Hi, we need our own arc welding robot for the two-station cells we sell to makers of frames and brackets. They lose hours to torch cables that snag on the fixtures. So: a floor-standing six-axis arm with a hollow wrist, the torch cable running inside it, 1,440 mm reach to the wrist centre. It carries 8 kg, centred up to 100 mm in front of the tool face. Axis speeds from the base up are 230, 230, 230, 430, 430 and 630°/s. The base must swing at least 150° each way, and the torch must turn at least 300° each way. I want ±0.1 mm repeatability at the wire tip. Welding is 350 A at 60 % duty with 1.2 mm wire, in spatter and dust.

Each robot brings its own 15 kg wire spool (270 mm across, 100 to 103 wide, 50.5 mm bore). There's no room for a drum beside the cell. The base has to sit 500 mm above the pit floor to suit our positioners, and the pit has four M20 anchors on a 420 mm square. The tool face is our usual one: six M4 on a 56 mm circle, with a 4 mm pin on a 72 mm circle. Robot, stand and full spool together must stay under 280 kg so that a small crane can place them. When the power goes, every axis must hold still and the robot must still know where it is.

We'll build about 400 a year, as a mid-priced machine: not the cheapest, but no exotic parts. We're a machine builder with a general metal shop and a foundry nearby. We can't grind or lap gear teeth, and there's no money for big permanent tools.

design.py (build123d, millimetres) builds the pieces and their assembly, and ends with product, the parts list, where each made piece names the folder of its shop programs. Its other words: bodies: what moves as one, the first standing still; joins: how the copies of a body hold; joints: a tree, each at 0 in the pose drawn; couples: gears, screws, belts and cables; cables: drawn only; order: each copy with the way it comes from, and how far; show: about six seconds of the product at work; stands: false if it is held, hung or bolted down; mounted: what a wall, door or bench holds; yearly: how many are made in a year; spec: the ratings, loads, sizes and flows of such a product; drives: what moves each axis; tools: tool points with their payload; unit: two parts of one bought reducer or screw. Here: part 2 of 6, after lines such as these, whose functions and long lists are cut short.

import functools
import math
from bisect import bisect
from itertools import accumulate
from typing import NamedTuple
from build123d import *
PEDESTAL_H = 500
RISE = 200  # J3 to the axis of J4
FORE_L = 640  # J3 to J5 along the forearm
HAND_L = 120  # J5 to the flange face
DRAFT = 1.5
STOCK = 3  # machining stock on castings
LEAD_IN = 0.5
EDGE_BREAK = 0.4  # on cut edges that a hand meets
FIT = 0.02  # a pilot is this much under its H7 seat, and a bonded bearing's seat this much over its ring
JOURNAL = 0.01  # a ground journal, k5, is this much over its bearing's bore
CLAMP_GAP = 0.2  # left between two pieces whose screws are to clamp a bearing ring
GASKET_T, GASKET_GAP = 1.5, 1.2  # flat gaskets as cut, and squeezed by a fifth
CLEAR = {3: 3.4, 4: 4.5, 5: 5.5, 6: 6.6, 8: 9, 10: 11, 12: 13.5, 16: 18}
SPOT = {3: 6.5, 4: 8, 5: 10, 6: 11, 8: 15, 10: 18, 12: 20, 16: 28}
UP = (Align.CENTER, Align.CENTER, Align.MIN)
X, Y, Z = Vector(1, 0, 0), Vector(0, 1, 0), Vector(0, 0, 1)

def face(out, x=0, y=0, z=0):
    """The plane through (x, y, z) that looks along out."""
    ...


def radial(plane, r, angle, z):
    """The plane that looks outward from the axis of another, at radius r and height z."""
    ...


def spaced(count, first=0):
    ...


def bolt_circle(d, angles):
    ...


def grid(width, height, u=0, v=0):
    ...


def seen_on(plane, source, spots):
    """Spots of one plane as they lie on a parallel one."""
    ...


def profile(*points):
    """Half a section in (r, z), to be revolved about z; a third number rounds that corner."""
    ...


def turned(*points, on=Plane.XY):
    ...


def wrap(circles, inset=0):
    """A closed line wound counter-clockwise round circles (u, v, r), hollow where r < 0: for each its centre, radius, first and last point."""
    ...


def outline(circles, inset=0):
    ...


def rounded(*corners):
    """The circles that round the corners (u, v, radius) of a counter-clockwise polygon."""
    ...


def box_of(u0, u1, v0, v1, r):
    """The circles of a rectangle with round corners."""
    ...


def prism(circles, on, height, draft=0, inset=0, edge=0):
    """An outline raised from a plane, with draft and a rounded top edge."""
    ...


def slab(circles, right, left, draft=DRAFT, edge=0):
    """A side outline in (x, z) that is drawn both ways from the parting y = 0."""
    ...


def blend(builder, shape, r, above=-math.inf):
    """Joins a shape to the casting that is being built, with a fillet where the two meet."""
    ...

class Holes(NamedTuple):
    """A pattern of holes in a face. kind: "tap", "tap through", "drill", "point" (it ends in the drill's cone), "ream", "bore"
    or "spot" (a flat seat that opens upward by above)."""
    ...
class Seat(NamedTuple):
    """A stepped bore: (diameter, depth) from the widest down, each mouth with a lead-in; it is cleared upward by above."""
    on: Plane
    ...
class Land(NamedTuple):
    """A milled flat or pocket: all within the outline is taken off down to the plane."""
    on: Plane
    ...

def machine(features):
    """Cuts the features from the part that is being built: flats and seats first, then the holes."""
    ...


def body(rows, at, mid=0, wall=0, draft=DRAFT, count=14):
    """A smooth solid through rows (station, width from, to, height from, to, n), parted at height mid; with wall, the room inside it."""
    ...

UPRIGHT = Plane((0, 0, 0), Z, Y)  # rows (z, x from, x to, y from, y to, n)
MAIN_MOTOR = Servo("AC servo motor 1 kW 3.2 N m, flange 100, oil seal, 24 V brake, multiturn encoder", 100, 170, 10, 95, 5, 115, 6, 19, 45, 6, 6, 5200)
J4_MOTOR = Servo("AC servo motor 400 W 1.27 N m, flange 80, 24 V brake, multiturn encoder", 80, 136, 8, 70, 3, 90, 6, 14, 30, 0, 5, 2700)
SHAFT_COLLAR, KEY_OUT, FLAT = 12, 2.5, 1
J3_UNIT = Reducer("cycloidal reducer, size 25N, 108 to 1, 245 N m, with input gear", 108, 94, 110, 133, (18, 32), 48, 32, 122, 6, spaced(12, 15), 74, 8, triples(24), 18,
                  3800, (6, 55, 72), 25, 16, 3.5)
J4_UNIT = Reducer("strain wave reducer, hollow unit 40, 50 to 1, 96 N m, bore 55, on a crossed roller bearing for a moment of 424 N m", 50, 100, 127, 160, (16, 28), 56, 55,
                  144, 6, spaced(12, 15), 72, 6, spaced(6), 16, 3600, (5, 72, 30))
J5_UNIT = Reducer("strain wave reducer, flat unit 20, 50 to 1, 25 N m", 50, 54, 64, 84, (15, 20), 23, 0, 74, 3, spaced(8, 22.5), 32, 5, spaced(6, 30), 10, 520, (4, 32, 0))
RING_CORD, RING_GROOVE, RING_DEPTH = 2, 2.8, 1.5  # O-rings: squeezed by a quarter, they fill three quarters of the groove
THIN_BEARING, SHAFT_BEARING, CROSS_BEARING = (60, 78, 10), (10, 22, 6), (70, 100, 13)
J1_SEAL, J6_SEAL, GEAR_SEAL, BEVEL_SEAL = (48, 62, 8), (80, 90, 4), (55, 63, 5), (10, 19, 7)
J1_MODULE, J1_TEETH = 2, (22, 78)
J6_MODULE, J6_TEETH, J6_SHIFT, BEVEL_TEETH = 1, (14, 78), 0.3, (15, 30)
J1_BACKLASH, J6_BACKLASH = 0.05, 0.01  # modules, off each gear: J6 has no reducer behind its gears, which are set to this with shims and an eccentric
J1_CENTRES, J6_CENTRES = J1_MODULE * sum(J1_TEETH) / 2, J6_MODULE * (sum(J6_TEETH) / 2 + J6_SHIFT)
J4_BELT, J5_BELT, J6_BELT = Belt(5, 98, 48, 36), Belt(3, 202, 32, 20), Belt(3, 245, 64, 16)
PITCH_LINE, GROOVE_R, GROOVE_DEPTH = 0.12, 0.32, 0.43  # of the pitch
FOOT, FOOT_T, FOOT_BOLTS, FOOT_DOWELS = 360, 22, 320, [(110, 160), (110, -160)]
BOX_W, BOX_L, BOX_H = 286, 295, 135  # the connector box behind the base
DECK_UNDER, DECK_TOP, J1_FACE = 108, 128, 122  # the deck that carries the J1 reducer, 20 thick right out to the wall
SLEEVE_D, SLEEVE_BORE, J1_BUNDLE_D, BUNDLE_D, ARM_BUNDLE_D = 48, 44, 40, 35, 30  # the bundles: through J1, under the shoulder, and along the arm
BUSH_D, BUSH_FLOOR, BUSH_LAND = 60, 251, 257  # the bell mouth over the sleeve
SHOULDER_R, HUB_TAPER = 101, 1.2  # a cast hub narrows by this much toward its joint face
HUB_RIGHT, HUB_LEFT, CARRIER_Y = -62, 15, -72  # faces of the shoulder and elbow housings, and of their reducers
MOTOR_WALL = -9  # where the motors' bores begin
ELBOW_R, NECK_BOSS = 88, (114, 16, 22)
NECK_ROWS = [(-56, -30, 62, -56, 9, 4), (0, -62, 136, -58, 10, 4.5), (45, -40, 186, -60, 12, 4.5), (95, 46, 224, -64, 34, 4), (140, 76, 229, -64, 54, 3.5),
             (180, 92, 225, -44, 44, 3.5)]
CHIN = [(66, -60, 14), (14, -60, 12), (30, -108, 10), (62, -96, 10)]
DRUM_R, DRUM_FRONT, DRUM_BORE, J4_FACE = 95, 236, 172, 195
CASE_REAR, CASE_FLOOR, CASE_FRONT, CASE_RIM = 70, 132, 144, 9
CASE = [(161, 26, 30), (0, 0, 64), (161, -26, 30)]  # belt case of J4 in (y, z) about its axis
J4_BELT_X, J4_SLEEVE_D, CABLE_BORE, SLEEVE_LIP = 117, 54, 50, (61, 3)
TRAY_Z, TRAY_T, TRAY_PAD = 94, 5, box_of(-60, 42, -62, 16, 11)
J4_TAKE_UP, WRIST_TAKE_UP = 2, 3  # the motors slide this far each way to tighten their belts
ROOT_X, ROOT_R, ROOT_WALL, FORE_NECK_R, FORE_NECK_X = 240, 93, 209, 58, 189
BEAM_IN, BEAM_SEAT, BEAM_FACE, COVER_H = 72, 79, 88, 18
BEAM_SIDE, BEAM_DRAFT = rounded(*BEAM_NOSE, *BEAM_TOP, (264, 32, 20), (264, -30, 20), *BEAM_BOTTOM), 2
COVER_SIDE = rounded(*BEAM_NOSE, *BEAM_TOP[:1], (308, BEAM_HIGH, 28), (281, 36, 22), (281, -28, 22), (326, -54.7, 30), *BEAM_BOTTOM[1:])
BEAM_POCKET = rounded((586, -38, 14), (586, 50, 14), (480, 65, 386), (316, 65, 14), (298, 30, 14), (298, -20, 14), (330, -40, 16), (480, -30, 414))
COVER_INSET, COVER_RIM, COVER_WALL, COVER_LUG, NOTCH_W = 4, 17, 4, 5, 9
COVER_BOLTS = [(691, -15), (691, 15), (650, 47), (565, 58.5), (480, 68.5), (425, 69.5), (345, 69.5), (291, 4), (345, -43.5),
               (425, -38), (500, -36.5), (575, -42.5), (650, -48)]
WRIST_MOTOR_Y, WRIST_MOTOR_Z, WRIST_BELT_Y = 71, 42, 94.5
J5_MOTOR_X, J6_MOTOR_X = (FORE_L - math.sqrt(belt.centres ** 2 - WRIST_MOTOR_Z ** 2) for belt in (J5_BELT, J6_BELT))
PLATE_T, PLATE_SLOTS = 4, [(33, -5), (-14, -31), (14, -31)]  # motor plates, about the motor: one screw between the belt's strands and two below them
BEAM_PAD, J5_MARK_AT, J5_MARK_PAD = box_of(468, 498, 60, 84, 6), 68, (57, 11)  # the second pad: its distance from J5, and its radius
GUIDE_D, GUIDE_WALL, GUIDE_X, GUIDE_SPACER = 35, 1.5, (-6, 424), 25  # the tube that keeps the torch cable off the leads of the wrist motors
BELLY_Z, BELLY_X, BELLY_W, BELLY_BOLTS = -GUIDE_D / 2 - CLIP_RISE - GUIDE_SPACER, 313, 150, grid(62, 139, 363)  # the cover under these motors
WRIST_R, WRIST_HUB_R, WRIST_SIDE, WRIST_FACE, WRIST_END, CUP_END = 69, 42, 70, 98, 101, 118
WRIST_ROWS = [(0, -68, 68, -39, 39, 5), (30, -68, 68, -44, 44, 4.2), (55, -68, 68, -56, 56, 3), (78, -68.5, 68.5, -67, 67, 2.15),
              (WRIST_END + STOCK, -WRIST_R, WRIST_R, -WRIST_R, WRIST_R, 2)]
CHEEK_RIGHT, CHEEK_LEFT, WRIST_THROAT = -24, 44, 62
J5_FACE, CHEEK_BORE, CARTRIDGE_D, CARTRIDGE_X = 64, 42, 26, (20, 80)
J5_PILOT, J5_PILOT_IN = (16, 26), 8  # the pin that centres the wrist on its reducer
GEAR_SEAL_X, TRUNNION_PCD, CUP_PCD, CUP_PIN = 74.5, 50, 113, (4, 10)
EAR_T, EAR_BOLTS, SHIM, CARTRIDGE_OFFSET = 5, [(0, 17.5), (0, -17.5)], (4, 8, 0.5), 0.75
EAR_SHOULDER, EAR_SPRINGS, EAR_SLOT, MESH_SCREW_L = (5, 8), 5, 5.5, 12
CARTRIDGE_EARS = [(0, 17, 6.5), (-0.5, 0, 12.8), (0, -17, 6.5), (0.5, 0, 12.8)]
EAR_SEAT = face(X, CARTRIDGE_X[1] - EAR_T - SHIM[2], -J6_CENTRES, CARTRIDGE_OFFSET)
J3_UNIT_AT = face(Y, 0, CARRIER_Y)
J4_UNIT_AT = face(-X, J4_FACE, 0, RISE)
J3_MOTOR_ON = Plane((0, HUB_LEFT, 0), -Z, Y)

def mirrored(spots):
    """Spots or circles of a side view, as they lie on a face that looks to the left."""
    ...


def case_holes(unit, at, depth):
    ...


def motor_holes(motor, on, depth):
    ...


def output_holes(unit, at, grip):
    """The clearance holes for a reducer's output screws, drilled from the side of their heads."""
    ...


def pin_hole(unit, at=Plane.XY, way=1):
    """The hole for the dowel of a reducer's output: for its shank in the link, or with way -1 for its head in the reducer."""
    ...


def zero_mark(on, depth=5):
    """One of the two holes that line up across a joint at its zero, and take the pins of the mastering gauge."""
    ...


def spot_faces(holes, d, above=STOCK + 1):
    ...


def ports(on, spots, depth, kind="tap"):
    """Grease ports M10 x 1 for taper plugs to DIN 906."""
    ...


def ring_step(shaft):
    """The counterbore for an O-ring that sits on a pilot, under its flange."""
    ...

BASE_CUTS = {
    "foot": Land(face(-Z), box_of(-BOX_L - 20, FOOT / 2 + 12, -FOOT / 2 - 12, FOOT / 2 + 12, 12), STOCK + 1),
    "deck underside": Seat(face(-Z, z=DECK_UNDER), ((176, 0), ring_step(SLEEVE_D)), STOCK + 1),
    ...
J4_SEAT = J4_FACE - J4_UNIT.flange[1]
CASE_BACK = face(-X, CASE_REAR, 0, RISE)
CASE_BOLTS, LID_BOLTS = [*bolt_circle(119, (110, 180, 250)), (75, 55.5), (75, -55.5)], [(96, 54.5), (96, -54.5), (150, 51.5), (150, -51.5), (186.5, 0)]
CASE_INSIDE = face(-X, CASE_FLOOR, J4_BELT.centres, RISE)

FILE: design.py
ELBOW_CUTS = {
    "hub face": Holes(face(-Y, 0, HUB_RIGHT), [(0, 0)], 2 * ELBOW_R + 4, 0, "spot", STOCK + 1),
    "J3 reducer seat": Seat(face(-Y, 0, HUB_RIGHT),
                            ((J3_UNIT.flange_d + 3, CARRIER_Y + J3_UNIT.flange[1] - HUB_RIGHT), (J3_UNIT.body_d, CARRIER_Y + J3_UNIT.length + 1 - HUB_RIGHT))),
    "J3 motor bore": Holes(face(-Y, 0, MOTOR_WALL), [(0, 0)], MAIN_MOTOR.pilot, HUB_LEFT + STOCK + 1 - MOTOR_WALL, "bore"),
    "J3 case holes": case_holes(J3_UNIT, J3_UNIT_AT, 13),
    "J3 motor land": Holes(face(Y, 0, HUB_LEFT), [(0, 0)], 2 * ELBOW_R - 2, 0, "spot", 3 * STOCK),
    "box land": Land(face(Y, 0, HUB_LEFT), mirrored(box_of(0, 84, -124, -36, 11)), STOCK + 1),
    "J3 motor seat": Seat(J3_MOTOR_ON, (ring_step(MAIN_MOTOR.pilot),)),
    "J3 motor holes": motor_holes(MAIN_MOTOR, J3_MOTOR_ON, 12),
    "guard holes": Holes(face(Y, 0, HUB_LEFT), mirrored([(-73, 4), (-73, -24)]), 5, 13, "tap"),
    "box holes": Holes(face(Y, 0, HUB_LEFT), mirrored([(58, -63), (34, -101)]), 4, 10, "tap"),
    "earth hole": Holes(Plane((70, HUB_LEFT, 22), Z, Y), [(0, 0)], 5, 8.5, "tap"),
    "drum face": Holes(face(X, DRUM_FRONT, 0, RISE), [(0, 0)], 2 * DRUM_R + 6, 0, "spot", STOCK + 1),
    "J4 reducer seat": Seat(face(X, J4_SEAT, 0, RISE),
                            ((J4_UNIT.flange_d + 6, 0), (J4_UNIT.body_d, J4_UNIT.length - J4_UNIT.flange[1] + 1), (84, J4_SEAT - CASE_FLOOR + 4)), STOCK + 2),
    "fixture holes": Holes(face(X, J4_FACE - J4_UNIT.length - 1, 0, RISE), bolt_circle(96, spaced(6, 30)), CLEAR[6], 12),  # to bolt it down on its drum
    "J4 case holes": case_holes(J4_UNIT, J4_UNIT_AT, 14.5),
    "J3 zero hole": zero_mark(radial(face(Y), ELBOW_R, 180, HUB_RIGHT + 8)),
    "J4 zero hole": zero_mark(radial(face(X, 0, 0, RISE), DRUM_R + 0.5, 90, DRUM_FRONT - 7)),
    "J4 motor land": Land(face(X, CASE_FRONT, J4_BELT.centres, RISE), box_of(-43, 54, -58, 58, 11), 2 * STOCK + 1),
    "J4 motor seat": Seat(face(X, CASE_FRONT, J4_BELT.centres, RISE), ((J4_MOTOR.pilot + 2 * J4_TAKE_UP, CASE_FRONT - CASE_FLOOR + 3),)),
    "case face": Land(CASE_BACK, [(u, v, r + 3) for u, v, r in CASE], STOCK + 1),
    "clamp land": Land(CASE_INSIDE, box_of(-40.5, 40.5, -40, 40, 8.5), STOCK + 2),
    "J4 motor holes": Holes(CASE_INSIDE, J4_MOTOR.bolts, J4_MOTOR.screw + 2 * J4_TAKE_UP, CASE_FRONT - CASE_FLOOR + 1),
    "cover holes": Holes(CASE_BACK, CASE_BOLTS + LID_BOLTS, 4, 9.5, "tap"),
    "tray land": Land(face(Z, z=TRAY_Z), TRAY_PAD, 6),
    "tray holes": Holes(face(Z, z=TRAY_Z), grid(72, 44, -8, -23), 6, 13, "tap"),
    "J3 plug hole": ports(face(Z, z=TRAY_Z), [(-8, -12)], 12),
    "J3 grease way": Holes(face(Z, z=TRAY_Z), [(-8, -12)], 6, 48),
}


@functools.cache
def elbow_outer():
    j4 = face(X, 0, 0, RISE)
    with BuildPart() as case:
        extrude(j4.offset(CASE_REAR - STOCK) * outline(CASE), amount=CASE_FRONT - CASE_REAR + 20, dir=X)
        split(bisect_by=Plane((CASE_FRONT + STOCK, 190, 0), z_dir=X.rotate(Axis.Z, DRAFT)), keep=Keep.BOTTOM)
        fillet(case.faces().sort_by(Axis.X)[-1].edges(), 12)
    with BuildPart() as elbow:
        add(body(NECK_ROWS, UPRIGHT, count=12))
        blend(elbow, turned((0, 104), (58, 104), (DRUM_R, 158, 40), (DRUM_R, DRUM_FRONT + STOCK), (0, DRUM_FRONT + STOCK), on=j4), 8)
        blend(elbow, turned((0, HUB_RIGHT - STOCK), (ELBOW_R - HUB_TAPER, HUB_RIGHT - STOCK), (ELBOW_R + 0.5, 0), (ELBOW_R, HUB_LEFT + STOCK, 6), (0, HUB_LEFT + STOCK),
                            on=face(Y)), 4)
        blend(elbow, case.part, 3)
        blend(elbow, slab(CHIN, -50, HUB_LEFT + STOCK - 1, edge=3), 3)
        blend(elbow, slab(box_of(-56, 40, 40, TRAY_Z + 4, 6), -56, 10, edge=3), 3)  # pad of the feeder tray
        x, z, r = NECK_BOSS
        add(turned((0, 0), (r + 0.5, 0), (r, HUB_LEFT, 2.5), (0, HUB_LEFT), on=face(Y, x, 0, z)))
    return elbow.part


@functools.cache
def elbow_cores():
    """The drum, belt case and neck as one core, and the bore of the hub."""
    j4 = face(X, 0, 0, RISE)
    with BuildPart() as neck:
        add(body(NECK_ROWS, UPRIGHT, wall=8, count=12))
        add(turned((0, -80), (ELBOW_R - 4, -80), (ELBOW_R - 4, 80), (0, 80), on=face(Y)), mode=Mode.SUBTRACT)
        add(turned((0, CASE_FLOOR - 3), (72, CASE_FLOOR - 3), (72, 138), (DRUM_R - 1, 156), (DRUM_R - 1, 260), (0, 260), on=j4), mode=Mode.SUBTRACT)
        add(prism(box_of(-100, 48, -100, 120, 6), face(-Y, 0, 90), 180), mode=Mode.SUBTRACT)
    with BuildPart() as core:
        add(prism(CASE, j4.offset(CASE_REAR - 20), CASE_FLOOR - 2 - CASE_REAR + 20, inset=CASE_RIM, edge=4))
        revolve(j4 * profile((0, 110), (38, 110), (38, 141), (60, 141), (60.5, J4_SEAT + STOCK), (DRUM_BORE / 2 - 1, J4_SEAT + STOCK, 6),
                             (DRUM_BORE / 2, DRUM_FRONT + 10), (0, DRUM_FRONT + 10)), Axis(j4.origin, X))
        add(neck.part)
    seat, floor = CARRIER_Y + J3_UNIT.flange[1] - STOCK, CARRIER_Y + J3_UNIT.length + 1 - STOCK
    hub = turned((0, -105), (63, -105), (65, HUB_RIGHT - STOCK), (64, seat), (52, seat), (51.5, floor), (49, floor), (48.5, -4), (44.5, -2), (44.5, HUB_LEFT + STOCK),
                 (43.5, 50), (0, 50), on=face(Y))
    return [core.part, hub]


def make_elbow_housing():
    with BuildPart() as elbow:
        add(elbow_outer())
        add(elbow_cores(), mode=Mode.SUBTRACT)
        machine(ELBOW_CUTS)
    return elbow.part


# ---------------------------------------------------------------- forearm
FORE_HOLES = output_holes(J4_UNIT, face(-X, J4_FACE), ROOT_WALL - J4_FACE)
POCKET_FLOOR = BEAM_SEAT + 2
SUPPORT_Y, SUPPORT_SEAT = BEAM_IN + 2, THIN_BEARING[1] + 0.1  # bored in line with the seat of the J5 reducer; the bearing is bonded in this play


def beam_cuts(side, way, motor_x):
    """What both beams have: the cover's face and holes, and the seat, window and holes for a motor plate."""
    lay = mirrored if way > 0 else list
    top, seat = face(Y * way, 0, BEAM_FACE * way), face(Y * way, motor_x, WRIST_MOTOR_Y * way, WRIST_MOTOR_Z)
    return {
        f"{side} face": Land(top, lay(box_of(262, 712, -66, 90, 11)), STOCK + 1),
        f"{side} motor land": Land(seat, lay(box_of(-28, 46, -40, 22.5, 8.5)), BEAM_FACE - WRIST_MOTOR_Y),
        f"{side} motor window": Land(seat.offset(-9), box_of(-23.5, 23.5, -20.5, 20.5, 4.5), 10),
        f"{side} plate holes": Holes(seat, lay(PLATE_SLOTS), 4, 8, "tap through"),
        f"{side} cover holes": Holes(top, lay(COVER_BOLTS), 4, 8, "tap"),
    }


FORE_CUTS = {
    "neck face": Holes(face(-X, FORE_NECK_X), [(0, 0)], 2 * FORE_NECK_R + 6, 0, "spot", STOCK + 1),
    "J4 pilot": Seat(face(-X, FORE_NECK_X), ((J4_UNIT.out_d, J4_FACE - FORE_NECK_X), (SLEEVE_LIP[0], J4_FACE + SLEEVE_LIP[1] - FORE_NECK_X),
                                             (J4_SLEEVE_D, ROOT_WALL + 3 - FORE_NECK_X))),
    "screw seat": Holes(FORE_HOLES.on, [(0, 0)], 86, 0, "spot", STOCK),
    "J4 output holes": FORE_HOLES,
    "J4 pin hole": pin_hole(J4_UNIT, face(-X, J4_FACE)),
    "J4 zero hole": zero_mark(radial(face(X), ROOT_R + 0.5, 90, ROOT_X + 7)),
    "J5 zero hole": zero_mark(radial(face(Y, FORE_L), sum(J5_MARK_PAD) - 2, -J5_MARK_AT, BEAM_SEAT)),
    "belly land": Land(face(-Z, z=BELLY_Z), box_of(BELLY_X - 1, 440, -BELLY_W / 2 - 1, BELLY_W / 2 + 1, 8.5), 20),
    "belly holes": Holes(face(-Z, z=BELLY_Z), BELLY_BOLTS, 4, 10.5, "tap"),
    **beam_cuts("left", 1, J5_MOTOR_X),
    **beam_cuts("right", -1, J6_MOTOR_X),
    "J5 reducer seat": Seat(face(Y, FORE_L, BEAM_FACE), ((J5_UNIT.flange_d + 2, BEAM_FACE - BEAM_SEAT), (J5_UNIT.body_d, BEAM_FACE - BEAM_IN + 1))),
    "J5 case holes": Holes(face(Y, FORE_L, BEAM_SEAT), J5_UNIT.case_bolts, J5_UNIT.case_screw, BEAM_SEAT - BEAM_IN + 1, "tap through"),
    "support seat": Seat(face(-Y, FORE_L, -BEAM_FACE),
                         ((84, BEAM_FACE - SUPPORT_Y - THIN_BEARING[2]), (SUPPORT_SEAT, BEAM_FACE - SUPPORT_Y), (73, BEAM_FACE - BEAM_IN + 1))),
}


@functools.cache
def forearm_outer():
    with BuildPart() as forearm:
        add(slab(BEAM_SIDE, -BEAM_FACE - STOCK, BEAM_FACE + STOCK, BEAM_DRAFT))
        u, v = bolt_circle(2 * J5_MARK_PAD[0], [J5_MARK_AT])[0]
        add([slab(pad, 2 - BEAM_FACE, BEAM_FACE - 2, 2, 1.5) for pad in (BEAM_PAD, [(FORE_L + u, v, J5_MARK_PAD[1])])])
        add(turned((0, FORE_NECK_X - STOCK), (FORE_NECK_R, FORE_NECK_X - STOCK), (FORE_NECK_R + 1, ROOT_X - 14), (ROOT_R, ROOT_X), (ROOT_R, 262, 14), (78, 280, 30),
                   (52, 340), (0, 340), on=face(X)))
        add([prism(BEAM_POCKET, face(-Y, 0, -POCKET_FLOOR), 12, -3), prism(mirrored(BEAM_POCKET), face(Y, 0, POCKET_FLOOR), 12, -3)], mode=Mode.SUBTRACT)
    return forearm.part


@functools.cache
def forearm_core():
    """The room between the beams, under the bridge and in the root."""
    inner = BEAM_IN - 8
    plan = rounded((760, BEAM_IN, 10), (514, BEAM_IN, 20), (486, inner, 40), (240, inner, 10), (240, -inner, 10), (486, -inner, 40), (514, -BEAM_IN, 20),
                   (760, -BEAM_IN, 10))
    with BuildPart() as core:
        add(slab(rounded((735, 110, 10), (424, 110, 10), (419, 41, 4), (318, 41, 12), (314, -95, 10), (735, -95, 10)), -80, 80))
        add(prism(rounded((409, 70, 10), (311, 70, 16), (274, 28, 12), (274, -25, 12), (325, -45, 16), (409, -30, 10)), face(-Y, 0, 80), 160))
        add(prism(plan, Plane.XY.offset(-120), 240), mode=Mode.INTERSECT)
        revolve(face(X) * profile((0, 170), (23, 170), (24, ROOT_WALL + 2), (48, ROOT_WALL + 2, 4), (50, 234), (82, 249), (82, 258), (68, 274), (43, 330), (0, 330)),
                Axis.X)
    return core.part


def make_forearm():
    with BuildPart() as forearm:
        add(forearm_outer())
        add(forearm_core(), mode=Mode.SUBTRACT)
        machine(FORE_CUTS)
    return forearm.part


def cover_cuts(lay):
    """The joint face, and for each screw a notch that runs out through the sloping side."""
    rim, seat = outline(lay(COVER_SIDE)).outer_wire(), face(Z, z=COVER_LUG)
    outside = [(rim.closest_points(Vertex(u, v, 0))[0] - Vector(u, v)).normalized() * 12 + Vector(u, v) for u, v in lay(COVER_BOLTS)]
    return {
        "joint face": Land(face(-Z), mirrored(lay(box_of(270, 712, -66, 90, 11))), STOCK + 1),
        **{f"notch {k + 1}": Land(seat, [(*spot, NOTCH_W / 2), (out.X, out.Y, NOTCH_W / 2)], COVER_H) for k, (spot, out) in enumerate(zip(lay(COVER_BOLTS), outside))},
        "screw holes": Holes(seat, lay(COVER_BOLTS), CLEAR[4], COVER_LUG + 1),
    }


def cover_outer(lay):
    """A side cover with its joint face on z = 0."""
    return prism(lay(COVER_SIDE), Plane.XY.offset(-2), COVER_H + 2, 14, inset=COVER_INSET - 0.5, edge=3)


def cover_core(lay):
    under = Plane.XY.offset(-2)
    return prism(lay(COVER_SIDE), under, COVER_H + 2 - COVER_WALL, 3, inset=COVER_RIM, edge=2.5) + prism(mirrored(lay(COVER_SIDE)), face(-Z, z=-2), 15, 3,
        inset=COVER_RIM)


def side_cover(lay):
    with BuildPart() as cover:
        add(cover_outer(lay))
        add(cover_core(lay), mode=Mode.SUBTRACT)
        machine(cover_cuts(lay))
    return cover.part


def make_left_cover():
    return side_cover(mirrored)


def make_right_cover():
    return side_cover(list)


# ---------------------------------------------------------------- wrist
WRIST_HOLES = output_holes(J5_UNIT, face(Y, 0, J5_FACE), J5_FACE - CHEEK_LEFT - 2)
# a port in and a port out for the grease of the spur pair, and the same for the bevel pair
WRIST_PORTS = [*(radial(face(X), WRIST_R + 0.5, angle, 89) for angle in (120, 240)), *(radial(face(Y), WRIST_HUB_R, angle, -J6_CENTRES) for angle in (110, 250))]


def mesh_screw_on(side):
    """The outer end of a set screw that bears squarely on the edge of an ear, near its tip."""
    centre, r, _, tip = wrap(CARTRIDGE_EARS)[0]
    out = (tip - centre) / r
    u, v, _ = tip + Z.cross(out) * 3 + out * MESH_SCREW_L
    return Plane(EAR_SEAT.from_local_coords((u, side * v, SHIM[2] + EAR_T / 2)), X, (0, out.X, side * out.Y))


MESH_SCREWS = [mesh_screw_on(side) for side in (1, -1)]
WRIST_CUTS = {
    "left face": Holes(face(Y, 0, WRIST_SIDE), [(0, 0)], 2 * WRIST_HUB_R + 4, 0, "spot", STOCK + 1),
    "J5 recess": Seat(face(Y, 0, WRIST_SIDE), ((J5_UNIT.out_d + 0.5, WRIST_SIDE - J5_FACE),)),
    "J5 pilot": Holes(WRIST_HOLES.on, [(0, 0)], J5_PILOT[0], J5_FACE - CHEEK_LEFT - 1, "ream"),  # reamed in line with the bevel room
    "screw seat": Holes(WRIST_HOLES.on, [(0, 0)], 41, 0, "spot", STOCK),
    "J5 output holes": WRIST_HOLES,
    "J5 pin hole": pin_hole(J5_UNIT, face(Y, 0, J5_FACE)),
    "J5 zero hole": zero_mark(radial(face(Y), WRIST_HUB_R + 0.5, -J5_MARK_AT, WRIST_SIDE - 8)),
    "right face": Holes(face(-Y, 0, -WRIST_SIDE), [(0, 0)], 2 * WRIST_HUB_R + 4, 0, "spot", STOCK + 1),
    "bevel room": Seat(face(-Y, 0, -WRIST_SIDE), ((CHEEK_BORE, WRIST_SIDE + CHEEK_RIGHT + 1),)),
    "trunnion holes": Holes(face(-Y, 0, -WRIST_SIDE), bolt_circle(TRUNNION_PCD, spaced(4, 45)), 4, 8.5, "tap"),
    **{f"plug hole {k + 1}": ports(on, [(0, 0)], 12) for k, on in enumerate(WRIST_PORTS)},
    **{f"grease way {k + 1}": Holes(on, [(0, 0)], 5, 28) for k, on in enumerate(WRIST_PORTS)},
    "end face": Holes(face(X, WRIST_END), [(0, 0)], 2 * WRIST_R + 6, 0, "spot", STOCK + 1),
    "gear room": Seat(face(X, WRIST_END), ((CROSS_BEARING[1], WRIST_END - WRIST_FACE), (87, 21), (GEAR_SEAL[1], WRIST_END - GEAR_SEAL_X),
                                           (GEAR_SEAL[0] + 1, WRIST_END - WRIST_THROAT + 12))),
    "ear pocket": Land(EAR_SEAT, box_of(-13.5, 13.5, -24.5, 24.5, 13), WRIST_END - EAR_SEAT.origin.X),
    "cartridge bore": Holes(EAR_SEAT, [(0, 0)], CARTRIDGE_D, EAR_SEAT.origin.X - 14, "bore"),
    "ear holes": Holes(EAR_SEAT, EAR_BOLTS, 4, 9, "tap"),
    **{f"mesh hole {k + 1}": Holes(on.offset(2), [(0, 0)], 4, MESH_SCREW_L, "tap through") for k, on in enumerate(MESH_SCREWS)},
    "cup holes": Holes(face(X, WRIST_END), bolt_circle(CUP_PCD, spaced(6, 30)), 4, 12, "tap"),
    "cup pin hole": Holes(face(X, WRIST_END), bolt_circle(CUP_PCD, [0]), CUP_PIN[0], CUP_PIN[1] / 2 + 1.5, "ream"),
}


@functools.cache
def wrist_outer():
    side, gap = WRIST_SIDE + STOCK, box_of(-80, WRIST_THROAT, CHEEK_RIGHT, CHEEK_LEFT, 12)
    with BuildPart() as wrist:
        add(body(WRIST_ROWS, Plane.XY, draft=0, count=9))
        add(turned((0, -side), (WRIST_HUB_R, -side, 5), (WRIST_HUB_R, side, 5), (0, side), on=face(Y)))
        add([prism(gap, Plane.XY, 80, -DRAFT), prism(mirrored(gap), face(-Z), 80, -DRAFT)], mode=Mode.SUBTRACT)
    return wrist.part


def wrist_core():
    return turned((0, 40), (24, 40), (24, 83), (40, 83, 3), (40, WRIST_END + 10), (0, WRIST_END + 10), on=face(X))


def make_wrist_housing():
    with BuildPart() as wrist:
        add(wrist_outer())
        add(wrist_core(), mode=Mode.SUBTRACT)
        machine(WRIST_CUTS)
    return wrist.part


# ---------------------------------------------------------------- turned pieces
class Stepped(NamedTuple):
    """A turned shape: steps (diameter, from, to) outside and inside, in rising order; every edge that stands out is broken."""
    outside: list
    inside: list = []
    edge: float = LEAD_IN
    mouths: tuple = (0, 0)  # radii that flare the lower and the upper end of the bore

    def points(self):
        low, high = self.outside[0][1], self.outside[-1][2]
        bore = [(d / 2, z) for d, *zs in self.inside for z in zs][::-1] or [(0, high), (0, low)]
        corners, points = [Vector(*p) for p in [(d / 2, z) for d, *zs in self.outside for z in zs] + bore], []
        flares = dict(zip((len(corners) - 1, len(corners) - len(bore)), self.mouths))
        for k, (before, here, after) in enumerate(zip(corners[-1:] + corners, corners, corners[1:] + corners[:1])):
            size = min(self.edge, (here - before).length / 2.5, (after - here).length / 2.5)
            convex = here.X and (here - before).cross(after - here).Z > 0
            broken = [here + (p - here).normalized() * size for p in (before, after)] if convex else [here]
            points += [(here.X, here.Y, flares[k])] if flares.get(k) else [(p.X, p.Y) for p in broken]
        return points


def gear_outline(module, teeth, backlash, shift):
    """Involute teeth of 20 degrees, the first on +x."""
    pressure, pitch = math.radians(20), module * teeth / 2
    base, tip, root = pitch * math.cos(pressure), pitch + module * (1 + shift), pitch - module * (1.25 - shift)
    involute = lambda r: math.sqrt(max(r * r / base ** 2 - 1, 0)) - math.acos(min(base / r, 1))
    half = lambda r: (math.pi / 2 + 2 * shift * math.tan(pressure) - backlash) / teeth + involute(pitch) - involute(r)
    at = lambda r, a: Vector(r * math.cos(a), r * math.sin(a))
    radii, edges = [root, (root + 2 * pitch) / 3, (pitch + tip) / 2, tip], []
    for a in map(math.radians, spaced(teeth)):
        rising, falling = [at(r, a - half(r)) for r in radii], [at(r, a + half(r)) for r in radii[::-1]]
        edges += [Edge.make_spline(rising), Edge.make_three_point_arc(rising[-1], at(tip, a), falling[0]), Edge.make_spline(falling),
                  Edge.make_line(falling[-1], at(root, a + 2 * math.pi / teeth - half(root)))]
    return Face(Wire(edges))


def cut_teeth(module, teeth, low, high, backlash, shift=0):
    gaps = Face(Wire.make_circle(module * (teeth / 2 + 3))) - gear_outline(module, teeth, backlash, shift)
    extrude(Pos(0, 0, low) * gaps, amount=high - low, dir=Z, mode=Mode.SUBTRACT)


SLEEVE_L = BUSH_FLOOR - 1 - DECK_UNDER
J1_SLEEVE = Stepped([(72, -5, 0), (SLEEVE_D - FIT, 0, SLEEVE_L)], [(SLEEVE_BORE, -5, SLEEVE_L)], mouths=(4, 0))
J1_SLEEVE_CUTS = {"holes": Holes(face(-Z, z=-5), BASE_CUTS["sleeve holes"].at, CLEAR[4], 6)}


def make_j1_sleeve():
    with BuildPart() as sleeve:
        revolve(profile(*J1_SLEEVE.points()), Axis.Z)
        machine(J1_SLEEVE_CUTS)
    return sleeve.part


BUSH_FOOT, BUSH_H = BUSH_FLOOR + 0.5 - BUSH_LAND, 12
HARNESS_BUSH = Stepped([(BUSH_D + 0.08, BUSH_FOOT, 0), (BUSH_D + 6, 0, BUSH_H)], [(SLEEVE_BORE - 1, BUSH_FOOT, BUSH_H)], mouths=(0, 10))


def make_harness_bush():
    """A bell mouth that turns with the turret, and keeps the harness off the end of the standing sleeve."""
    with BuildPart() as bush:
        revolve(profile(*HARNESS_BUSH.points()), Axis.Z)
    return bush.part


J1_PINION_W, KEYWAY = 18, 2.8
J1_PINION_L = MAIN_MOTOR.shaft_l - SHAFT_COLLAR + 0.5  # it stands out past the shaft, so that the end screw draws it against the collar
J1_PINION = Stepped([(J1_MODULE * (J1_TEETH[0] + 2), 0, J1_PINION_W), (34, J1_PINION_W, J1_PINION_L)], [(MAIN_MOTOR.shaft, 0, J1_PINION_L)])


def keyway(motor, low, high):
    return Solid.make_box(motor.shaft / 2 + KEYWAY, motor.key, high - low, Plane((0, -motor.key / 2, low)))


def make_j1_pinion():
    with BuildPart() as pinion:
        revolve(profile(*J1_PINION.points()), Axis.Z)
        cut_teeth(J1_MODULE, J1_TEETH[0], 0, J1_PINION_W, J1_BACKLASH)
        add(keyway(MAIN_MOTOR, 0, MAIN_MOTOR.shaft_l), mode=Mode.SUBTRACT)
    return pinion.part


J4_SLEEVE = Stepped([(SLEEVE_LIP[0] - FIT, -SLEEVE_LIP[1], 0), (J4_SLEEVE_D, 0, J4_FACE - CASE_REAR + 7)],
                    [(CABLE_BORE, -SLEEVE_LIP[1], J4_FACE - CASE_REAR + 7)], mouths=(2, 1))


def make_j4_sleeve():
    with BuildPart() as sleeve:
        revolve(profile(*J4_SLEEVE.points()), Axis.Z)
    return sleeve.part


def make_guide_tube():
    with BuildPart() as guide:
        with BuildSketch(Plane.XY.offset(GUIDE_X[0])):
            Circle(GUIDE_D / 2)
            Circle(GUIDE_D / 2 - GUIDE_WALL, mode=Mode.SUBTRACT)
        extrude(amount=GUIDE_X[1] - GUIDE_X[0])
    return guide.part


def pulley_radius(belt, teeth):
    return belt.radius(teeth) - PITCH_LINE * belt.pitch


def grooves(belt, teeth, low, high):
    """The round-bottomed grooves of a pulley, the first on +x."""
    r, floor = GROOVE_R * belt.pitch, pulley_radius(belt, teeth) - GROOVE_DEPTH * belt.pitch
    slot = prism([(floor + r, 0, r), (floor + r + belt.pitch, 0, r)], Plane.XY.offset(low), high - low)
    return [Rot(0, 0, a) * slot for a in spaced(teeth)]


J4_INPUT_D, J4_INPUT_Z, J4_INPUT_BOLTS = 74, 61, bolt_circle(64, spaced(6, 30))
J4_GROOVE_L = 11
J4_PULLEY_SEAT = J4_BELT_X - (J4_FACE - J4_INPUT_Z)
J4_PULLEY = Stepped([(80, J4_PULLEY_SEAT - 2, -7), (2 * pulley_radius(J4_BELT, J4_BELT.driven), -7, 5)],
                    [(J4_INPUT_D, J4_PULLEY_SEAT - 2, J4_PULLEY_SEAT), (J4_UNIT.bore, J4_PULLEY_SEAT, 5)], 0.3)
J4_PULLEY_CUTS = {"holes": Holes(face(Z, z=5), J4_INPUT_BOLTS, CLEAR[4], 6 - J4_PULLEY_SEAT)}


def make_j4_pulley():
    with BuildPart() as pulley:
        revolve(profile(*J4_PULLEY.points()), Axis.Z)
        add(grooves(J4_BELT, J4_BELT.driven, 5 - J4_GROOVE_L, 5), mode=Mode.SUBTRACT)
        machine(J4_PULLEY_CUTS)
    return pulley.part


TRUNNION_IN, TRUNNION_OUT, TRUNNION_GRIP, SHAFT_SEAT, SHAFT_ROOM = 63, 86, 9, SHAFT_BEARING[1] + FIT, 17
# a lip seal between the two bearings and an O-ring on the pilot keep the grease of the bevels from the belt
BEVEL_SEAL_Y, TRUNNION_RING_D, TRUNNION_RING_Y = 71, CHEEK_BORE - 2 * RING_DEPTH, 66.2
TRUNNION_GROOVE = (TRUNNION_RING_D, TRUNNION_RING_Y - RING_GROOVE / 2, TRUNNION_RING_Y + RING_GROOVE / 2)

TRUNNION = Stepped([(CHEEK_BORE - FIT, TRUNNION_IN, WRIST_SIDE), (THIN_BEARING[0] + JOURNAL, WRIST_SIDE, SUPPORT_Y + THIN_BEARING[2]),
                    (65, SUPPORT_Y + THIN_BEARING[2], TRUNNION_OUT)],
                   [(SHAFT_SEAT, TRUNNION_IN, TRUNNION_IN + SHAFT_BEARING[2]), (SHAFT_ROOM, TRUNNION_IN + SHAFT_BEARING[2], BEVEL_SEAL_Y),
                    (BEVEL_SEAL[1], BEVEL_SEAL_Y, TRUNNION_OUT - SHAFT_BEARING[2]), (SHAFT_SEAT, TRUNNION_OUT - SHAFT_BEARING[2], TRUNNION_OUT)], 0.3)
TRUNNION_HOLES = Holes(face(Z, z=WRIST_SIDE + TRUNNION_GRIP), WRIST_CUTS["trunnion holes"].at, CLEAR[4], TRUNNION_GRIP + 1)
JACK_HOLES = Holes(TRUNNION_HOLES.on, bolt_circle(TRUNNION_PCD, spaced(2)), 4, TRUNNION_GRIP + 1, "tap through")  # two screws in these draw it out of its bearing
TRUNNION_CUTS = {"seats": spot_faces(TRUNNION_HOLES, 7.5, 7), "holes": TRUNNION_HOLES, "jack seats": spot_faces(JACK_HOLES, 7.5, 7), "jack holes": JACK_HOLES}


def make_trunnion():
    with BuildPart() as trunnion:
        revolve(profile(*TRUNNION.points()), Axis.Z)
        add(tube(TRUNNION_RING_D, CHEEK_BORE + 1, *TRUNNION_GROOVE[1:]), mode=Mode.SUBTRACT)
        machine(TRUNNION_CUTS)
    return trunnion.part


CARTRIDGE_SEATS = (CARTRIDGE_X[0] + SHAFT_BEARING[2], CARTRIDGE_X[1] - SHAFT_BEARING[2])
EAR_X = CARTRIDGE_X[1] - EAR_T
CARTRIDGE = Stepped([(CARTRIDGE_D - FIT, CARTRIDGE_X[0], EAR_X), (49, EAR_X, CARTRIDGE_X[1])], [(18, *CARTRIDGE_X)], 0.3)
CARTRIDGE_CUTS = {
    "inner seat": Seat(face(-Z, 0, -CARTRIDGE_OFFSET, CARTRIDGE_X[0]), ((SHAFT_SEAT, SHAFT_BEARING[2]),)),
    "outer seat": Seat(face(Z, 0, -CARTRIDGE_OFFSET, CARTRIDGE_X[1]), ((SHAFT_SEAT, SHAFT_BEARING[2]),)),
    **{f"slot {k + 1}": Land(face(Z, z=EAR_X - 0.5), [(u - 2, v, EAR_SLOT / 2), (u + 2, v, EAR_SLOT / 2)], EAR_T + 1) for k, (u, v) in enumerate(EAR_BOLTS)},
}


def make_pinion_cartridge():
    with BuildPart() as cartridge:
        revolve(profile(*CARTRIDGE.points()), Axis.Z)
        add(prism(CARTRIDGE_EARS, Plane.XY, CARTRIDGE_X[1] + 1), mode=Mode.INTERSECT)
        machine(CARTRIDGE_CUTS)
    return cartridge.part


J6_PINION_X, RING_GEAR_X, BEVEL_SCREW_X = (85, 97), (86, 96), 15
BEVEL_KEY, BEVEL_KEY_X, KEY_FLOOR = (3, 10), 14, SHAFT_BEARING[0] / 2 - 1.8  # DIN 6885 A: the key drives, the set screw holds along the shaft
J6_PINION = Stepped([(SHAFT_BEARING[0] + JOURNAL, 7, CARTRIDGE_X[1]), (12, CARTRIDGE_X[1], J6_PINION_X[0]), (J6_MODULE * (J6_TEETH[0] + 2 + 2 * J6_SHIFT), *J6_PINION_X)],
                    edge=0.3)
KEY_OUTLINE = [(0, way * (BEVEL_KEY[1] - BEVEL_KEY[0]) / 2, BEVEL_KEY[0] / 2) for way in (1, -1)]
J6_PINION_CUTS = {
    "flat": Land(face(-X, FLAT - SHAFT_BEARING[0] / 2), box_of(-9, 9, -18, -2, 3.5), 2),
    "keyseat": Land(face(X, KEY_FLOOR, 0, BEVEL_KEY_X), KEY_OUTLINE, BEVEL_KEY[0]),
}


def make_j6_pinion():
    with BuildPart() as shaft:
        revolve(profile(*J6_PINION.points()), Axis.Z)
        cut_teeth(J6_MODULE, J6_TEETH[0], *J6_PINION_X, J6_BACKLASH, J6_SHIFT)
        machine(J6_PINION_CUTS)
    return shaft.part


TOOL_PIN_AT = 60
FLANGE_TOP, FLANGE_D, TOOL_BOLTS, TOOL_PIN = WRIST_FACE + 3, J6_SEAL[0], bolt_circle(56, spaced(6)), bolt_circle(72, [TOOL_PIN_AT])
GEAR_PHASE = 180 / J6_TEETH[1]  # a gap of the ring gear faces the pinion
GEAR_NOSE, GEAR_END, GEAR_PCD, LINER_LIP_D, LINER_LIP_X = GEAR_SEAL_X - 1, FLANGE_TOP - CLAMP_GAP, 62, 54, FLANGE_TOP - 2.5
RING_GEAR = Stepped([(GEAR_SEAL[0], GEAR_NOSE, RING_GEAR_X[0]), (J6_MODULE * (J6_TEETH[1] + 2), *RING_GEAR_X), (75, RING_GEAR_X[1], WRIST_FACE),
                     (CROSS_BEARING[0], WRIST_FACE, GEAR_END)], [(CABLE_BORE, GEAR_NOSE, LINER_LIP_X), (LINER_LIP_D, LINER_LIP_X, GEAR_END)], 0.3)
RING_GEAR_CUTS = {"holes": Holes(face(-Z, z=RING_GEAR_X[0]), bolt_circle(GEAR_PCD, spaced(12, 15 - GEAR_PHASE)), CLEAR[3], FLANGE_TOP - RING_GEAR_X[0] + 1)}


def make_ring_gear():
    with BuildPart() as gear:
        revolve(profile(*RING_GEAR.points()), Axis.Z)
        cut_teeth(J6_MODULE, J6_TEETH[1], *RING_GEAR_X, J6_BACKLASH)
        machine(RING_GEAR_CUTS)
    return gear.part


LINER = Stepped([(CABLE_BORE - 0.1, GEAR_NOSE - 1, LINER_LIP_X), (LINER_LIP_D - 0.1, LINER_LIP_X, GEAR_END)], [(CABLE_BORE - 5, GEAR_NOSE - 1, GEAR_END)], 0.6)


def make_cable_liner():
    """It keeps the torch cable off the ring gear; its lip is shut in between gear and flange."""
    with BuildPart() as liner:
        revolve(profile(*LINER.points()), Axis.Z)
    return liner.part


BEARING_END = WRIST_FACE + CROSS_BEARING[2]
TOOL_FLANGE = Stepped([(CROSS_BEARING[0], FLANGE_TOP, BEARING_END), (FLANGE_D - FIT, BEARING_END, HAND_L)], [(CABLE_BORE, FLANGE_TOP, HAND_L)])
TOOL_FLANGE_CUTS = {
    "gear holes": Holes(face(-Z, z=FLANGE_TOP), bolt_circle(GEAR_PCD, spaced(12, 15)), 3, 6.5, "tap"),
    "tool holes": Holes(face(Z, z=HAND_L), TOOL_BOLTS, 4, 8, "tap"),
    "pin hole": Holes(face(Z, z=HAND_L), TOOL_PIN, 4, 6, "ream"),
}


def make_tool_flange():
    with BuildPart() as flange:
        revolve(profile(*TOOL_FLANGE.points()), Axis.Z)
        machine(TOOL_FLANGE_CUTS)
    return flange.part


# the cross bearing sits in the housing's own bore, so the ring gear comes back to its place; the cup clamps it there, and a dowel clocks the cup
J6_SEAL_X, CUP_START = BEARING_END + 0.5, WRIST_END + CLAMP_GAP  # liquid gasket fills the gap
BEARING_CUP = Stepped([(2 * WRIST_R, CUP_START, CUP_END)],
                      [(CROSS_BEARING[1], CUP_START, BEARING_END), (J6_SEAL[1], BEARING_END, J6_SEAL_X + J6_SEAL[2]), (FLANGE_D + 3, J6_SEAL_X + J6_SEAL[2], CUP_END)],
                      0.8)
CUP_HOLES = Holes(face(Z, z=BEARING_END), WRIST_CUTS["cup holes"].at, CLEAR[4], BEARING_END - WRIST_END + 1)
CUP_CUTS = {
    "seats": spot_faces(CUP_HOLES, SPOT[4], 7),
    "holes": CUP_HOLES,
    "pin hole": Holes(face(Z, z=CUP_END), WRIST_CUTS["cup pin hole"].at, CUP_PIN[0], CUP_END - WRIST_END + 1, "ream"),
    "J6 zero hole": zero_mark(face(Z, *bolt_circle(CUP_PCD, [TOOL_PIN_AT])[0], CUP_END)),
}


def make_bearing_cup():
    with BuildPart() as cup:
        revolve(profile(*BEARING_CUP.points()), Axis.Z)
        machine(CUP_CUTS)
    return cup.part


TORCH_D, INSULATOR_T, SENSOR_PILOT, SENSOR_BOLTS, SENSOR_PIN = 88, 12, 44, bolt_circle(74, spaced(6, 30)), bolt_circle(74, [0])
INSULATOR = Stepped([(TORCH_D, -1.5, INSULATOR_T)], [(FLANGE_D, -1.5, 0), (SENSOR_PILOT, 0, INSULATOR_T)])
INSULATOR_HOLES = Holes(face(Z, z=6), TOOL_BOLTS, CLEAR[4], 7)
INSULATOR_CUTS = {
    "seats": spot_faces(INSULATOR_HOLES, 7.5, INSULATOR_T - 6),
    "holes": INSULATOR_HOLES,
    "sensor holes": Holes(face(Z, z=INSULATOR_T), SENSOR_BOLTS, 4, INSULATOR_T + 1, "tap through"),
    "pin hole": Holes(face(Z, z=INSULATOR_T), TOOL_PIN, 4.1, INSULATOR_T + 1),
    "sensor pin hole": Holes(face(Z, z=INSULATOR_T), SENSOR_PIN, 4.1, 5),
    "J6 zero hole": zero_mark(radial(Plane.XY, TORCH_D / 2, TOOL_PIN_AT, INSULATOR_T / 2), 3.5),
}


def make_insulating_flange():
    with BuildPart() as flange:
        revolve(profile(*INSULATOR.points()), Axis.Z)
        machine(INSULATOR_CUTS)
    return flange.part


SPOOL_D, SPOOL_W, SPOOL_BORE, SPOOL_HUB_D, SPOOL_HUB_W = 270, 100, 50.5, 130, 88  # ISO 544: bore 50.5 to 53, 100 to 103 wide
SPOOL_AT = face(Y, -108, 250, 380)  # the spool's inner flange
SPINDLE_COLLAR, SPINDLE_FOOT, SPIGOT_D = 8, 11, 32  # the spigot passes through the cover, and is screwed to the bracket metal on metal
SPINDLE_D, STUB_D, STUB_FLAT, STUB = 50, 24, 10, (SPOOL_W - 4, SPOOL_W + 12)
# the brake: a felt washer, a plate that the stub's flat keeps from turning, so that no drag reaches the knob, and a spring that the knob sets
BRAKE_D, BRAKE_PLATE_Z, BRAKE_PLATE_T = 62, SPOOL_W + 2.2, 3
SPRING_WIRE, SPRING_D, SPRING_FREE, SPRING_FITTED = 2.5, 31, 22, 15  # 60 N, which leaves 18 N of pull in the wire
SPINDLE = Stepped([(SPIGOT_D - 0.5, -SPINDLE_FOOT, -SPINDLE_COLLAR), (70, -SPINDLE_COLLAR, 0), (SPINDLE_D, 0, STUB[0]), (STUB_D, *STUB)], edge=1)
SPINDLE_CUTS = {
    "flat": Land(face(X, STUB_FLAT), box_of(-16, 16, STUB[0] + 1, STUB[1] + 8, 5.5), STUB_D / 2 - STUB_FLAT + 1),
    "bracket hole": Holes(face(-Z, z=-SPINDLE_FOOT), [(0, 0)], 12, 26, "tap"),
    "knob hole": Holes(face(Z, z=STUB[1]), [(0, 0)], 12, 28, "tap"),
}


def make_spool_spindle():
    with BuildPart() as spindle:
        revolve(profile(*SPINDLE.points()), Axis.Z)
        machine(SPINDLE_CUTS)
    return spindle.part


HOOD_R, HOOD_H, HOOD_T, HOOD_DRAFT, HOOD_TURN, OUTLET_V = 150, 100, 2.2, 4, 70, 90
HOOD_SCREWS, HOOD_WASHER = [(0, 44), (0, 110), (-109, -51)], (5.3, 15, 1)  # about the spindle
HOOD = [(0, 0, HOOD_R), (20 - HOOD_R, 110, 20)]  # a nose lets the wire run straight from the coil into its conduit
OUTLET_AT = Plane((-HOOD_R - HOOD_H / 2 * math.tan(math.radians(HOOD_DRAFT)), OUTLET_V, HOOD_H / 2), Y, -X.rotate(Axis.Y, -HOOD_DRAFT))
HOOD_CUTS = {
    "spindle hole": Holes(face(-Z, z=-1), [(0, 0)], SPIGOT_D, 5),
    "screw holes": Holes(face(-Z, z=-1), seen_on(face(-Z), Plane(Rot(0, 0, -HOOD_TURN)), HOOD_SCREWS), CLEAR[6], 5),
    "wire outlet": Holes(OUTLET_AT.offset(1), [(0, 0)], 22, 5),  # the gland stands free in it: the bracket bears the conduit
}
HOOD_AT = Pos(0, 0, -SPINDLE_FOOT) * Rot(0, 0, HOOD_TURN)


def hood_form(wall, high=HOOD_H):
    """What the spool cover's outside encloses, or its inside one wall further in."""
    return prism(mirrored(HOOD), face(-Z, z=high), high - wall, HOOD_DRAFT, wall - high * math.tan(math.radians(HOOD_DRAFT)), 14 - wall)


def make_spool_cover():
    with BuildPart() as hood:
        add(hood_form(0))
        add(hood_form(HOOD_T, HOOD_H + 1), mode=Mode.SUBTRACT)
        machine(HOOD_CUTS)
    return hood.part


# ---------------------------------------------------------------- the lead drum of J4
# The four leads of the wrist motors take the turn of J4 as clock springs, each in its own dish of a stack on the feeder tray. The dish's entry grips a lead where it
# comes in, and the reel on the guide tube where it leaves: the 680 mm between lie at a mean radius of 63 at one end of the range and of 41 at the other
LEAD_D, LEAD_LANES, TIE_X, LEAD_SQUEEZE = 6, (243, 261, 279, 297), 236, 0.5  # beyond the reel they lie side by side under the guide tube
LEAD_PCD = GUIDE_D + LEAD_D + 0.2
COIL_R, COIL_X, COIL_PITCH = 75, 31, 8  # the outer turn, the first lead, and lead to lead
DISH_FLOOR, DISH_WALL, DISH_DRAFT, CHAMBER_R, ENTRY_L = 1.5, 2, 1, COIL_R + LEAD_D / 2, 52
DISHES_ON = [face(-X, COIL_X + (COIL_PITCH + DISH_FLOOR) / 2 - n * COIL_PITCH, 0, RISE) for n in range(len(LEAD_LANES))]  # open to the rear: u runs left, v down
DRUM_L, DRUM_BOLTS, DRUM_BOSS, DRUM_FEET = len(DISHES_ON) * COIL_PITCH, bolt_circle(165, spaced(3, 60)), 9, [(-10, 36), (-10, -36)]
REEL_D, REEL_BORE, REEL_X, REEL_COLLAR, REEL_WINDOW = 54, 48, (-3, 72), (60, 50, 62), (55, 165)  # the leads dive through the window; the nose lies in the J4 sleeve
REEL_EAR = 9
REEL_BOLT = Holes(face(X, REEL_EAR), [(23.5, sum(REEL_COLLAR[1:]) / 2)], CLEAR[4], 2 * REEL_EAR)


def block(u, v, z):
    """A box from the spans (from, to) of its sides."""
    return Solid.make_box(*(abs(b - a) for a, b in (u, v, z)), Plane((min(u), min(v), min(z))))


def lead_bundle(d):
    return [(0, 0, GUIDE_D / 2), *[(u, v, d / 2) for u, v in bolt_circle(LEAD_PCD, LEAD_LANES)]]


def make_lead_dish():
    """A floor and a rim, with an entry that runs in on a tangent; the floor of the next dish shuts it."""
    entry_w, wider = LEAD_D - LEAD_SQUEEZE, COIL_PITCH * math.tan(math.radians(DISH_DRAFT))
    with BuildPart() as dish:
        with BuildSketch() as rim:
            Circle(CHAMBER_R + DISH_WALL)
            with Locations((CHAMBER_R + DISH_WALL, 0)):
                Rectangle(entry_w + 2 * DISH_WALL, ENTRY_L, align=(Align.MAX, Align.MIN))
            with Locations(*DRUM_BOLTS):
                Circle(DRUM_BOSS / 2)
            fillet([corner for corner in rim.vertices() if abs(corner.Y) > 1], 1)
        extrude(amount=COIL_PITCH, taper=DISH_DRAFT)
        with BuildSketch(face(-Z, z=COIL_PITCH)) as chamber:
            Circle(CHAMBER_R + wider)
            with Locations((CHAMBER_R + wider, 0)):
                Rectangle(entry_w + 2 * wider, ENTRY_L + DISH_WALL, align=Align.MAX)
            fillet([corner for corner in chamber.vertices() if 1 < -corner.Y < ENTRY_L], 0.5)
        extrude(amount=COIL_PITCH - DISH_FLOOR, taper=DISH_DRAFT, mode=Mode.SUBTRACT)
        with Locations(*DRUM_BOLTS):
            Cone(CLEAR[4] / 2, CLEAR[4] / 2 + wider, COIL_PITCH, align=UP, mode=Mode.SUBTRACT)
        Cone(REEL_D / 2 + 1, REEL_D / 2 + 1 + wider, COIL_PITCH, align=UP, mode=Mode.SUBTRACT)
    return dish.part


def make_lead_reel():
    """Its slit collar draws the leads against the guide tube, and itself onto that. Its window is open to the rear: the leads lie in it while the dishes go on."""
    (rear, nose), (collar, start, end) = REEL_X, REEL_COLLAR
    with BuildPart() as reel:
        revolve(profile(*Stepped([(REEL_D, rear, start), REEL_COLLAR, (CABLE_BORE - 0.6, end, nose)],
                                 [(GUIDE_D + 0.6, rear, 0), (REEL_BORE, 0, start), (GUIDE_D - 1, start, nose)]).points()), Axis.Z)
        relief = Rot(0, 0, 180) * profile((GUIDE_D / 2 - 1, start), (REEL_BORE / 2, start), (REEL_BORE / 2, start + 3), (GUIDE_D / 2 - 1, start + 3))
        revolve(relief, Axis.Z, 180, mode=Mode.SUBTRACT)
        add(prism(lead_bundle(LEAD_D - LEAD_SQUEEZE), Plane.XY.offset(start), nose - start), mode=Mode.SUBTRACT)
        window = Rot(0, 0, REEL_WINDOW[0]) * profile((GUIDE_D / 2, rear), (collar / 2, rear), (collar / 2, start), (GUIDE_D / 2, start))
        revolve(window, Axis.Z, REEL_WINDOW[1] - REEL_WINDOW[0], mode=Mode.SUBTRACT)
        add([block((-1, 1), (0, collar), (start, nose)), *(block((side * REEL_EAR, side * collar), (19, collar), (start, end)) for side in (1, -1))], mode=Mode.SUBTRACT)
        machine({"bolt hole": REEL_BOLT})
    return reel.part


# ---------------------------------------------------------------- laser-cut and bent pieces
class Blank(NamedTuple):
    """A flat blank: outline, round holes (u, v, d), windows, machined holes, and right-angle bends of radius r: (u where it starts, up or down),
    and for a slanted one also its v and its slant."""
    t: float
    edge: list
    holes: list = []
    windows: list = []
    cuts: dict = {}
    bends: list = []
    r: float = 0


K_FACTOR = 0.42


def allowance(t, r):
    return math.pi / 2 * (r + K_FACTOR * t)


def disc(d):
    return [(0, 0, d / 2)]


def sized(spots, d):
    return [(u, v, d) for u, v in spots]


def slot(u, v, width, du=0, dv=0):
    return [(u - du / 2, v - dv / 2, width / 2), (u + du / 2, v + dv / 2, width / 2)]


def flat(blank):
    with BuildSketch() as sketch:
        add(outline(blank.edge))
        for circles in [[(u, v, d / 2)] for u, v, d in blank.holes] + blank.windows:
            add(outline(circles), mode=Mode.SUBTRACT)
    return sketch.sketch


def bend_start(u, way, v=0, slant=0):
    """The place where a bend starts: its line runs along y."""
    return Pos(u, v) * Rot(0, 0, slant)


def folded(sheet, blank):
    """The sheet bent on the brake, the furthest bend first."""
    length = allowance(blank.t, blank.r)
    for bend in reversed(blank.bends):
        start, way = Plane(bend_start(*bend) * face(X).location), bend[1]
        near, far = sheet.split(start, Keep.BOTTOM), sheet.split(start.offset(length), Keep.TOP)
        hinge = Axis(start.origin + Z * (blank.t + blank.r if way > 0 else -blank.r), -start.x_dir * way)
        knee = Solid.revolve(near.faces().filter_by(start).sort_by(Axis(start.origin, start.z_dir))[-1], 90, hinge)
        sheet = near.fuse(knee, far.translate(-start.z_dir * length).rotate(hinge, 90))
    return sheet


def sheet_piece(blank):
    with BuildPart() as sheet:
        extrude(flat(blank), amount=blank.t, dir=Z)
        machine(blank.cuts)
        if blank.bends:
            add(folded(sheet.part.solid(), blank), mode=Mode.REPLACE)
    return sheet.part


def tapped(t, spots, d):
    return Holes(face(Z, z=t), spots, d, t + 1, "tap through")


def drilled(t, spots, screw):
    """Clearance holes that are drilled afterwards: near a bend, or in thick plate."""
    return {"screw holes": Holes(face(Z, z=t), spots, CLEAR[screw], t + 1)}


COLUMN, COLUMN_WALL, COLUMN_R = 250, 8, 16
PEDESTAL_FOOT = Blank(15, box_of(-250, 250, -250, 250, 12), sized(grid(420, 420), 22))
PEDESTAL_TOP = Blank(20, box_of(-FOOT / 2, FOOT / 2, -FOOT / 2, FOOT / 2, 10), [(0, 0, 30)],
                     cuts={"bolts": tapped(20, grid(FOOT_BOLTS, FOOT_BOLTS), 16), "dowels": Holes(face(Z, z=20), FOOT_DOWELS, 12, 21, "ream")})
TOP_T = PEDESTAL_TOP.t - 0.4  # ground flat after welding
COLUMN_L = PEDESTAL_H - PEDESTAL_FOOT.t - TOP_T


def make_pedestal_foot():
    with BuildPart() as foot:
        extrude(flat(PEDESTAL_FOOT), amount=PEDESTAL_FOOT.t, dir=Z)
        chamfer(foot.faces().sort_by(Axis.Z)[-1].outer_wire().edges(), EDGE_BREAK)
    return foot.part


def make_pedestal_top():
    with BuildPart() as top:
        extrude(flat(PEDESTAL_TOP), amount=TOP_T, dir=Z)
        chamfer([edge for side in top.faces().filter_by(Axis.Z) for edge in side.outer_wire().edges()], EDGE_BREAK)
        machine(PEDESTAL_TOP.cuts)
    return top.part


def make_pedestal_column():
    with BuildPart() as column:
        with BuildSketch():
            RectangleRounded(COLUMN, COLUMN, COLUMN_R)
            RectangleRounded(COLUMN - 2 * COLUMN_WALL, COLUMN - 2 * COLUMN_WALL, COLUMN_R - COLUMN_WALL, mode=Mode.SUBTRACT)
        extrude(amount=COLUMN_L)
    return column.part


# the connector plate seen from behind
PANEL_AT, PANEL_T = Plane((-BOX_L - GASKET_GAP, 0, 0), -Y, -X), 5
POWER_SOCKET, SIGNAL_SOCKET = (-32, 68, 113), (-98, 68, 93)  # u, v, length: bulkhead housings 16B and 10B, upright, their levers at top and bottom
SOCKET_W, SOCKET_CUT_W, LEVER_W = 43, 35, 57
FEEDER_SOCKET, GAS_SOCKET, EARTH_AT = (13, 68), (13, 36), [(-65, 74), (-65, 62)]
BOARD_AT, BATTERY_AT, BOARD, BOARD_T, BOARD_BOLTS = (76.5, 87), (76.5, 46), (66, 40), 1.6, grid(58, 32)
HEXAGON_STANDOFF_M = 3  # thread, major diameter
HEXAGON_STANDOFF_L = 10  # length
